**Background**

Screening laboratories run fluorescence assays on hundreds of small protein samples at a time, by hand and by robot. They need a single-use black 384-well microplate to which little protein clings. It is filled, sealed with a rolled-on film, shaken or spun, read from above and thrown away.

**Goals**

- Each well holds 20 to 90 µl in use and at least 120 µl to the brim.
- Flat sealing faces at least 0.75 mm wide between wells.
- Low background light and little crosstalk between wells.
- No more than a tenth of a dilute protein lost to the walls in an hour.
- The user can see and feel which way round the plate sits.
- Fifty empty plates stand on another in a stacker, do not slide off and lift apart freely. A film 0.1 mm thick may lie on the plate below.
- Mass up to 80 g; factory cost below 0.50 dollars.

**Constraints**

- 500,000 plates a year.
- Footprint 127.76 x 85.48 mm ±0.25 mm, corners R1.6 to 4.8 mm; height 14.35 ±0.25 mm (ANSI/SLAS 1 and 2).
- Stacker ledge 2.41 mm high and at least 1.27 mm from edge to wall, with one interruption allowed on each long side (SLAS 3).
- Wells at 4.5 mm pitch, A1 centred 12.13 mm from the left edge and 8.99 mm from the back (SLAS 4).
- Lids and other plates fit tops of 122.5 to 124.5 x 80.5 to 82.3 mm. This plate needs such a top, and must stack on any of them.
- Robot fingers with 20 mm pads squeeze the middle of the long sides with up to 20 N, on faces at least 5 mm high.
- Spinning at 2,000 g on a flat carrier, 90 µl in every well.
- Aqueous buffers, -20 to 60 °C.
- The maker is a plastic labware moulder with a clean room. It has no hot-runner tooling and no labour for hand assembly.

**Design reasoning**

**What the standards leave open**

The footprint, height, ledge and well grid are given. I choose the wells' shape and depth, what lies between them and the outside, and how plates sit on each other.

Spinning is the hard load case. A 69 g plate with 384 x 0.09 = 35 g of liquid weighs 104 g, so at 2,000 g the carrier pushes back with about 2,040 N. The gripper's 20 N and the 34 N from 50 empty plates above are small beside that.

**One piece, with an opaque floor**

A black frame with a separate clear base would also allow reading from below. Nobody asks for that, and it adds a second part and a joint that can leak under 384 wells. The cost aim settles it: walls and floors are one moulding in one material.

**Square wells, because round ones run out of height**

With lands of 0.75 mm, a round well can be 3.75 mm across. With 1 degree of taper it must be 12.2 mm deep to hold 120 µl. Below it, after a 0.7 mm stacking recess, only 1.45 mm would remain for the floor and the gap over the next plate. A floor of 1.4 mm would leave no room for a film.

A square mouth of 3.65 mm leaves lands of 0.85 mm and holds 134 µl in 11.45 mm. That leaves 1.4 mm for the floor and 0.8 mm for the gap. A fill of 90 µl stands about 8 mm deep, so there are some 3.5 mm of wall above it when the plate is shaken.

The corners are R0.5 mm, since sharp ones would draw liquid up. The taper of 1 degree a side lets the mould's pins leave, and thickens the shared walls from 0.85 mm at the top to 1.25 mm at the floor.

**A hollow border round the well block**

The well block is 109.55 x 73.55 mm, and the body round it 123.36 x 81.08 mm at the top. Filling the space between them would add about 14 g and take the plate past 80 g. It would also put solid sections 5 to 8 mm thick beside walls of about 1 mm, which would sink and cool slowly.

So the border is a channel open below, under a 1.2 mm deck. The outer wall is 1.5 mm thick at its foot and about 1.2 mm at the top.

The deck lies 0.5 mm below the lands, so a roller presses on the lands and the rim, which are level with each other. The mould's stripper can push on the deck without marking a sealing face.

**Why the wall cannot stand over its foot**

Two neighbours pull this section apart. The body must stay within 124.5 x 82.3 mm for lids, yet the recess underneath must swallow a top of that same size. The wall therefore stands inside the foot, and the spinning load steps outward through a ledge 2.41 - 0.7 = 1.71 mm thick.

That load sets the depth of the recess. At 1.1 mm deep it would leave a ledge of 1.31 mm, which I estimate at 22 MPa of tension with no friction under the foot; a third of the strength is 15 MPa. Bending stress falls with the square of the thickness, so 1.71 mm sees 22 x (1.31 / 1.71)^2 = 13 MPa, before any rise at the recess's R0.25 mm inner corner.

The foot is 1.4 mm wide on the straight sides, and 1.2 mm between the ribs behind the raised grips. At 1.6 mm the recess would close to 82.2 mm at its seat and refuse the largest top. I slope the body's sides by 2 degrees, which brings the wall out to 124.19 x 81.91 mm at the ledge, closer to the foot and still inside the lid's limit.

Sixty ribs tie the wall to the well block. There are 23 on each long side, one at every wall between wells, because the block spans the shorter way and leans most on those sides. Each short side has seven. If the ribs took the whole load, each would carry 34 N on about 0.9 x 11 mm, or 3.4 MPa in shear. Their roots are mostly R1.2 mm, because polystyrene crazes where tension gathers in a sharp corner.

**Stacking without wedging**

The recess is 0.7 mm deep and stops on a flat step, so plates do not jam on their slopes. It reaches 0.2 mm below the R0.5 mm edge of the rim beneath, or 0.1 mm with a film between, so a plate pushed sideways meets a steep wall and does not ride up. On its own kind it has a little over 0.75 mm of play a side.

The ribs also widen the seat. The smallest permitted top, pushed fully to one side, would slip off the step on the far side; there the ribs reach further in and hold it. Nearer the well block they slope up to its underside, which stays 0.8 mm above the lands beneath.

**Grips, ledge and key**

A flange 2.41 mm high is too low for the fingers. In the middle of each long side it rises to 6.1 mm over a length of 24 mm, which uses the one interruption allowed. Five ribs run out to each raised face. At 4 N each on 0.9 x 4.2 mm, they see 1.1 MPa.

An 8 mm chamfer by well P1 shows which way round the plate sits. It ends on a shelf at 6.1 mm, so the ledge keeps its width round that corner.

**Polystyrene, with the surface built in**

Polypropylene shrinks about 1.5%, or 1.9 mm over the length; a tenth of variation would use most of the ±0.25 mm. Polystyrene shrinks about 0.5%, or 0.6 mm. Cyclic olefin would hold size too, but costs several times as much.

I take medical polystyrene with 2% carbon black masterbatch, which absorbs stray light right through the walls. Bare polystyrene holds protein. Coating the wells afterwards would be an extra step on every plate, so 1% of a low-binding non-ionic surfactant goes into the resin and gathers at the surface. The resin and these two additives are all that is bought in.

**Moulding from the middle**

At 500,000 a year, a hardened injection mould with 384 polished pins pays. It parts at the resting face. Everything outside narrows upward, and so does the hollow, so two halves are enough.

An edge gate would mark the footprint and send melt the whole length of the plate. I feed the middle crossing of the well walls from below, where the plastic is about 2.2 mm across and no corner is more than 77 mm away. Without a hot runner this leaves a sprue to cut. Its mark sits in a dimple 4 mm across and 0.2 mm deep, clear of the plate below.

**From mould to sleeve**

Nothing is assembled. The plate is stripped from the pins, cooled flat, turned wells down, trimmed of its sprue, checked for warp and pinholes, and stacked with the chamfers in line.

**Check against the brief**

- Footprint, height and well grid: met at nominal size, with R3.2 mm corners; tolerance and warp to be tested on first mouldings.
- Ledge: met, 1.74 mm from edge to wall, all round but for the one raised section on each long side. The rounded edge and root leave about 1.05 mm of it flat on the long sides.
- Well volume: met, 134 µl.
- Sealing lands: met, 0.85 mm at the narrowest.
- Top for lids: met, 123.36 x 81.08 mm, growing to 124.19 x 81.91 mm at the ledge.
- Stacking: met at nominal size, with 0.7 mm between the well block and a film on the plate below. With one plate pushed fully to one side, about 0.3 mm is left where the ribs slope over the edge of the lands. The recess is shallow, so its hold in a jolted stack is to be tested. The largest top has only about 0.1 mm a side at the seat, so its fit with tolerance and warp is to be tested.
- Gripping: met, with faces about 5.8 mm high below their rounded edge.
- Way round: met by the chamfer. There are no row letters or column numbers, so users count from it.
- Mass: met, 69 g.
- Temperature and buffers: met by polystyrene, which stays glassy to about 100 °C against the 60 °C asked, and which water does not attack; it would not survive an autoclave or acetone.
- Background light and crosstalk: to be tested.
- Protein loss: to be tested. The surfactant blend is unproven until a binding assay.
- Spinning: not shown yet, and to be tested on first mouldings. I estimate just under 10 MPa of tension at a friction of 0.15 under the foot, and 13 MPa with none, against 15 MPa for a third of the strength. This is the plate's thinnest margin; a carrier pad under the well block would relieve it. Both figures leave out the recess's R0.25 mm corner, where the tension gathers: a rise of 15 / 13 = 1.15 times uses up the margin without friction. The peak there must be worked out before release; if it passes 15 MPa, the corner must be eased or the buyer asked for that pad.
- Cost: not costed. Resin, additives, machine time, trimming and the mould's share must be added up against 0.50 dollars before the mould is ordered. One moulding, one resin and no coating step serve it; trimming the sprue works against it.

The thick rib roots may show as faint sinks on the sides and deck. I accept that for the strength they give.

design.py (build123d, millimetres) builds the pieces and their assembly, and ends with product, the parts list, where each made piece names the folder of its shop programs. Its other words: bodies: what moves as one, the first standing still; order: each copy with the way it comes from, and how far; carries: the load of its use; yearly: how many are made in a year; spec: the ratings, loads, sizes and flows of such a product.

FILE: design.py
from math import copysign, radians, sqrt, tan

from build123d import *


# Outside: footprint to ANSI/SLAS 1, height to SLAS 2, short flange with interruptions to SLAS 3
LENGTH, WIDTH, HEIGHT = 127.76, 85.48, 14.35
FLANGE_H, FLANGE_R = 2.41, 3.2
LEDGE = 2.2  # from the footprint in to the rim
TOP_L, TOP_W, TOP_R = LENGTH - 2 * LEDGE, WIDTH - 2 * LEDGE, 1
GRIP_L, GRIP_H, GRIP_R = 24, 6.1, 0.8
CHAMFER, SHELF_H = 8, 6.1  # corner key at well P1, and the shelf that it ends on
DECK_SINK = 0.5  # border between the rim and the well field
RIM, RIM_R = 1.2, 0.5  # its round edge leads a lid or the next plate on
EDGE_R = 0.3
NECK_R = 0.4  # root of the flange at the wall
DRAFT = 1
BODY_DRAFT = 2  # brings the wall out toward the foot that carries it
FLARE = HEIGHT * tan(radians(BODY_DRAFT))  # of the wall, from the rim down to the bench
WALL, SKIRT = 1.2, 1.5  # deck and raised flange; outer wall at its foot

# Wells to ANSI/SLAS 4: the centred grid puts A1 12.13 from the left edge and 8.99 from the back
COLUMNS, ROWS, PITCH = 24, 16, 4.5
MOUTH, WELL_R = 3.65, 0.5
WELL_DEPTH, WELL_DRAFT, FLOOR = 11.45, 1, 1.4  # 134 microlitres to the brim
FIELD_L = (COLUMNS - 1) * PITCH + MOUTH + 2 * WALL
FIELD_W = (ROWS - 1) * PITCH + MOUTH + 2 * WALL
FIELD_R = 1.2

# Underside
FOOT = 1.4  # leaves a stacking recess for the largest SBS top, 124.5 x 82.3
RECESS_H, RECESS_LEAD, SEAT_R = 0.7, 5, 0.25  # shallow, so that the ledge above it bears the load of a spin
RAMP_START, RAMP_END = 1.4, 0.05  # from the well block: the ribs rise from the stacking seat to its underside
RIB, RIB_R, RIB_DRAFT = 0.9, 1.2, 0.5  # ribs with round roots carry the filled well block in a centrifuge
RIBS_LONG, RIBS_SHORT = COLUMNS - 1, ROWS // 2 - 1  # at each wall between wells, and at every second one
INSIDE_R = 0.6
DIMPLE_D, DIMPLE_H, DIMPLE_DRAFT = 4, 0.2, 60  # sinks the gate's mark under the middle crossing of walls
FLOOR_Z = HEIGHT - WELL_DEPTH - FLOOR
DECK_Z = HEIGHT - DECK_SINK


def tapered(outline, start, end, angle=DRAFT):
    """A prism that has its outline at the height start, and narrows toward the height end."""
    base = Plane.XY.offset(start)
    with BuildPart() as prism:
        with BuildSketch(base):
            add(outline)
        extrude(amount=end - start)
        draft(prism.faces().filter_by(Plane.XY, reverse=True), base, copysign(angle, end - start))
    return prism.part


def body_outline(inset, radius, keyed=True):
    """The body's outline, inset from the rim's edge, with or without the chamfer."""
    with BuildSketch() as outline:
        Rectangle(TOP_L - 2 * inset, TOP_W - 2 * inset)
        if keyed:
            chamfer(outline.vertices().group_by(Axis.X)[0].sort_by(Axis.Y)[0], CHAMFER - inset * (2 - sqrt(2)))
        fillet(outline.vertices(), radius)
    return outline.sketch


def well():
    """One tapered square well with a flat floor; its round corners keep liquid from wicking up."""
    with BuildPart() as room:
        with BuildSketch(mode=Mode.PRIVATE) as mouth:
            Rectangle(MOUTH, MOUTH)
        add(tapered(mouth.sketch, HEIGHT, HEIGHT - WELL_DEPTH, WELL_DRAFT))
        fillet(room.edges().group_by(Axis.Z)[1], WELL_R)
    return room.part


def pockets(low):
    """The channel round the well block, parted by the ribs; low down it runs under the shelf and the raised flange."""
    with BuildSketch() as plan:
        add(body_outline(SKIRT - FLARE, INSIDE_R, keyed=not low))
        if low:
            Rectangle(GRIP_L - 2 * WALL, WIDTH - 2 * WALL)
        RectangleRounded(FIELD_L, FIELD_W, FIELD_R, mode=Mode.SUBTRACT)
        with GridLocations(PITCH, 0, RIBS_LONG, 1):
            Rectangle(RIB, WIDTH, mode=Mode.SUBTRACT)
        with GridLocations(0, 2 * PITCH, 1, RIBS_SHORT):
            Rectangle(LENGTH, RIB, mode=Mode.SUBTRACT)
        # Corners inside the raised flange, then the roots of the ribs
        if low:
            fillet([v for v in plan.vertices() if abs(v.X) < GRIP_L / 2 and abs(v.Y) > FIELD_W / 2 + RIB_R], INSIDE_R)
        fillet(plan.vertices() - plan.edges().filter_by(GeomType.CIRCLE).vertices(), RIB_R)
    return plan.sketch


def hollow():
    """The room under the plate, which leaves the wall, the well block and the ribs."""
    with BuildPart() as room:
        # Stacking recess
        with BuildSketch():
            RectangleRounded(LENGTH - 2 * FOOT, WIDTH - 2 * FOOT, TOP_R)
        extrude(amount=RECESS_H, taper=RECESS_LEAD)
        fillet(room.edges().group_by(Axis.Z)[-1], SEAT_R)
        # Relief under the well block, which clears a film on the plate below
        with BuildSketch(Plane.XY.offset(RECESS_H)):
            Rectangle(FIELD_L + 2 * RAMP_START, FIELD_W + 2 * RAMP_START)
        with BuildSketch(Plane.XY.offset(FLOOR_Z)):
            Rectangle(FIELD_L + 2 * RAMP_END, FIELD_W + 2 * RAMP_END)
        loft(ruled=True)
        # Dimple for the gate
        with BuildSketch(Plane.XY.offset(FLOOR_Z)):
            Circle(DIMPLE_D / 2)
        extrude(amount=DIMPLE_H, taper=DIMPLE_DRAFT)
        # Pockets between the ribs
        for low, top in ((False, DECK_Z), (True, GRIP_H)):
            add([tapered(pocket, 0, top - WALL, RIB_DRAFT) for pocket in pockets(low).faces()])
        fillet(room.edges().group_by(Axis.Z)[-1], EDGE_R)
    return room.part


def make_plate():
    with BuildPart() as plate:
        # Flange and its raised sections
        with BuildSketch():
            RectangleRounded(LENGTH, WIDTH, FLANGE_R)
        extrude(amount=FLANGE_H, taper=DRAFT)
        with BuildSketch():
            Rectangle(GRIP_L, WIDTH)
        extrude(amount=GRIP_H, taper=DRAFT)
        fillet(plate.edges().filter_by(Axis.Y).group_by(Axis.Z)[-1], GRIP_R)
        # Body, which an SBS lid goes over, and the shelf under its chamfer
        extrude(body_outline(-FLARE, TOP_R + FLARE), amount=HEIGHT, taper=BODY_DRAFT)
        extrude(body_outline(-FLARE, TOP_R + FLARE, keyed=False), amount=SHELF_H, taper=BODY_DRAFT)
        # Rounded outer edge of the rim; root and top edge of the flange
        fillet(plate.edges().group_by(Axis.Z)[-1], RIM_R)
        ledge = plate.edges().filter_by_position(Axis.Z, FLANGE_H - EDGE_R, FLANGE_H + EDGE_R)
        fillet(ledge.filter_by(lambda edge: edge.is_interior), NECK_R)
        sides = plate.faces().sort_by(Axis.Y)
        fillet((sides[0].edges() + sides[-1].edges()).filter_by_position(Axis.Z, FLANGE_H - EDGE_R, HEIGHT), EDGE_R)
        # Sunken deck inside the rim
        add(tapered(body_outline(RIM, INSIDE_R), HEIGHT, DECK_Z), mode=Mode.SUBTRACT)
        # Well field, level with the rim: the face that a film seals on
        with BuildSketch(Plane.XY.offset(DECK_Z)):
            RectangleRounded(FIELD_L, FIELD_W, FIELD_R)
        extrude(amount=DECK_SINK, taper=DRAFT)
        add(hollow(), mode=Mode.SUBTRACT)
        # Wells
        with GridLocations(PITCH, PITCH, COLUMNS, ROWS):
            add(well(), mode=Mode.SUBTRACT)
    return plate.part


if __name__ == "__main__":
    assembly = Compound(children=[
        Location((0, 0, 0)) * make_plate(),  # Plate-1
    ])

BLEND = {"carbon black masterbatch": 2, "low-binding non-ionic surfactant, HLB 5 or less": 1}
GRAMS = 69
WEIGHT = round(GRAMS * 0.00981, 2)  # newtons
GRIP_AT = [0, -WIDTH / 2, GRIP_H / 2]
A1 = [-(COLUMNS - 1) * PITCH / 2, (ROWS - 1) * PITCH / 2, HEIGHT]

product = {
    "name": "Black 384-well low-binding microplate",
    "yearly": 500000,
    "pieces": {"Plate": {"folder": "plate", "material": "PS medical", "finish": "black plastic"}},
    "bodies": {"plate": ["Plate-1"]},
    "order": [{"put": ["Plate-1"]}],
    "carries": [{"on": ["Plate-1"], "newtons": 50 * WEIGHT}],  # under fifty empty plates in a stacker
    "spec": {
        "size": [LENGTH, WIDTH, HEIGHT],
        "grams": GRAMS,
        "mates": [["Plate-1", "SBS plate"], ["Plate-1", "SBS top"], ["Plate-1", "wells 384"]],
        "wetted": ["Plate-1"],
        "meets": ["water"],  # aqueous buffers and protein solutions
        "range_c": [-20, 60],
        "rcf": 2000,  # on a flat carrier, with 90 microlitres a well
        "loads": [{"on": "Plate-1", "newtons": 20, "way": [0, 1, 0], "at": GRIP_AT}],  # one of a gripper's two opposed fingers
        "acts": [
            {"act": "lift off the stack", "mate": "SBS plate", "grip": "Plate-1", "at": GRIP_AT, "from": 0, "to": 20,
             "by": ["weight"], "curve": [[0, WEIGHT], [RECESS_H, WEIGHT], [20, WEIGHT]], "source": "worked"},
            {"act": "plate grip", "mate": "plate gripper", "grip": "Plate-1", "at": GRIP_AT, "from": 0, "to": 2,
             "by": ["stiffness of the wall and ribs"], "curve": [[0, 0], [1.99, 0], [2, 12]], "source": "usual gripper setting"},
            {"act": "plate in nest", "mate": "SBS nest", "grip": "Plate-1", "at": GRIP_AT, "from": 0, "to": FLANGE_H,
             "by": ["friction against the instrument's sprung locator"], "curve": [[0, 0], [1, 3], [FLANGE_H, 1.5]], "source": "estimated"},
            {"act": "dispense into a well", "mate": "pipette", "hold": "Plate-1", "at": A1, "from": 0, "to": WELL_DEPTH - 1,
             "by": [], "curve": [[0, 0], [WELL_DEPTH - 1, 0]], "source": "worked"},
            {"act": "press on the sealing film", "mate": "adhesive plate seal", "hold": "Plate-1", "at": A1, "from": 0, "to": TOP_L,
             "by": ["adhesive"], "curve": [[0, 0], [2, 20], [TOP_L, 20]], "source": "estimated"},
            {"act": "seal peel", "mate": "adhesive plate seal", "hold": "Plate-1", "at": A1, "from": 0, "to": TOP_L,
             "by": ["adhesive"], "curve": [[0, 0], [7, 15], [10, 8], [FIELD_L, 8], [TOP_L, 0]], "source": "estimated"},
            {"act": "plate lid", "mate": "SBS lid", "hold": "Plate-1", "at": [0, 0, HEIGHT], "from": 0, "to": 6.5,
             "by": ["weight of the lid"], "curve": [[0, 0.2], [6.5, 0.2]], "source": "estimated"},
            {"act": "lift", "mate": "SBS nest", "grip": "Plate-1", "at": GRIP_AT, "from": 0, "to": 20,
             "by": ["weight"], "curve": [[0, WEIGHT], [20, WEIGHT]], "source": "worked"},
        ],
    },
}
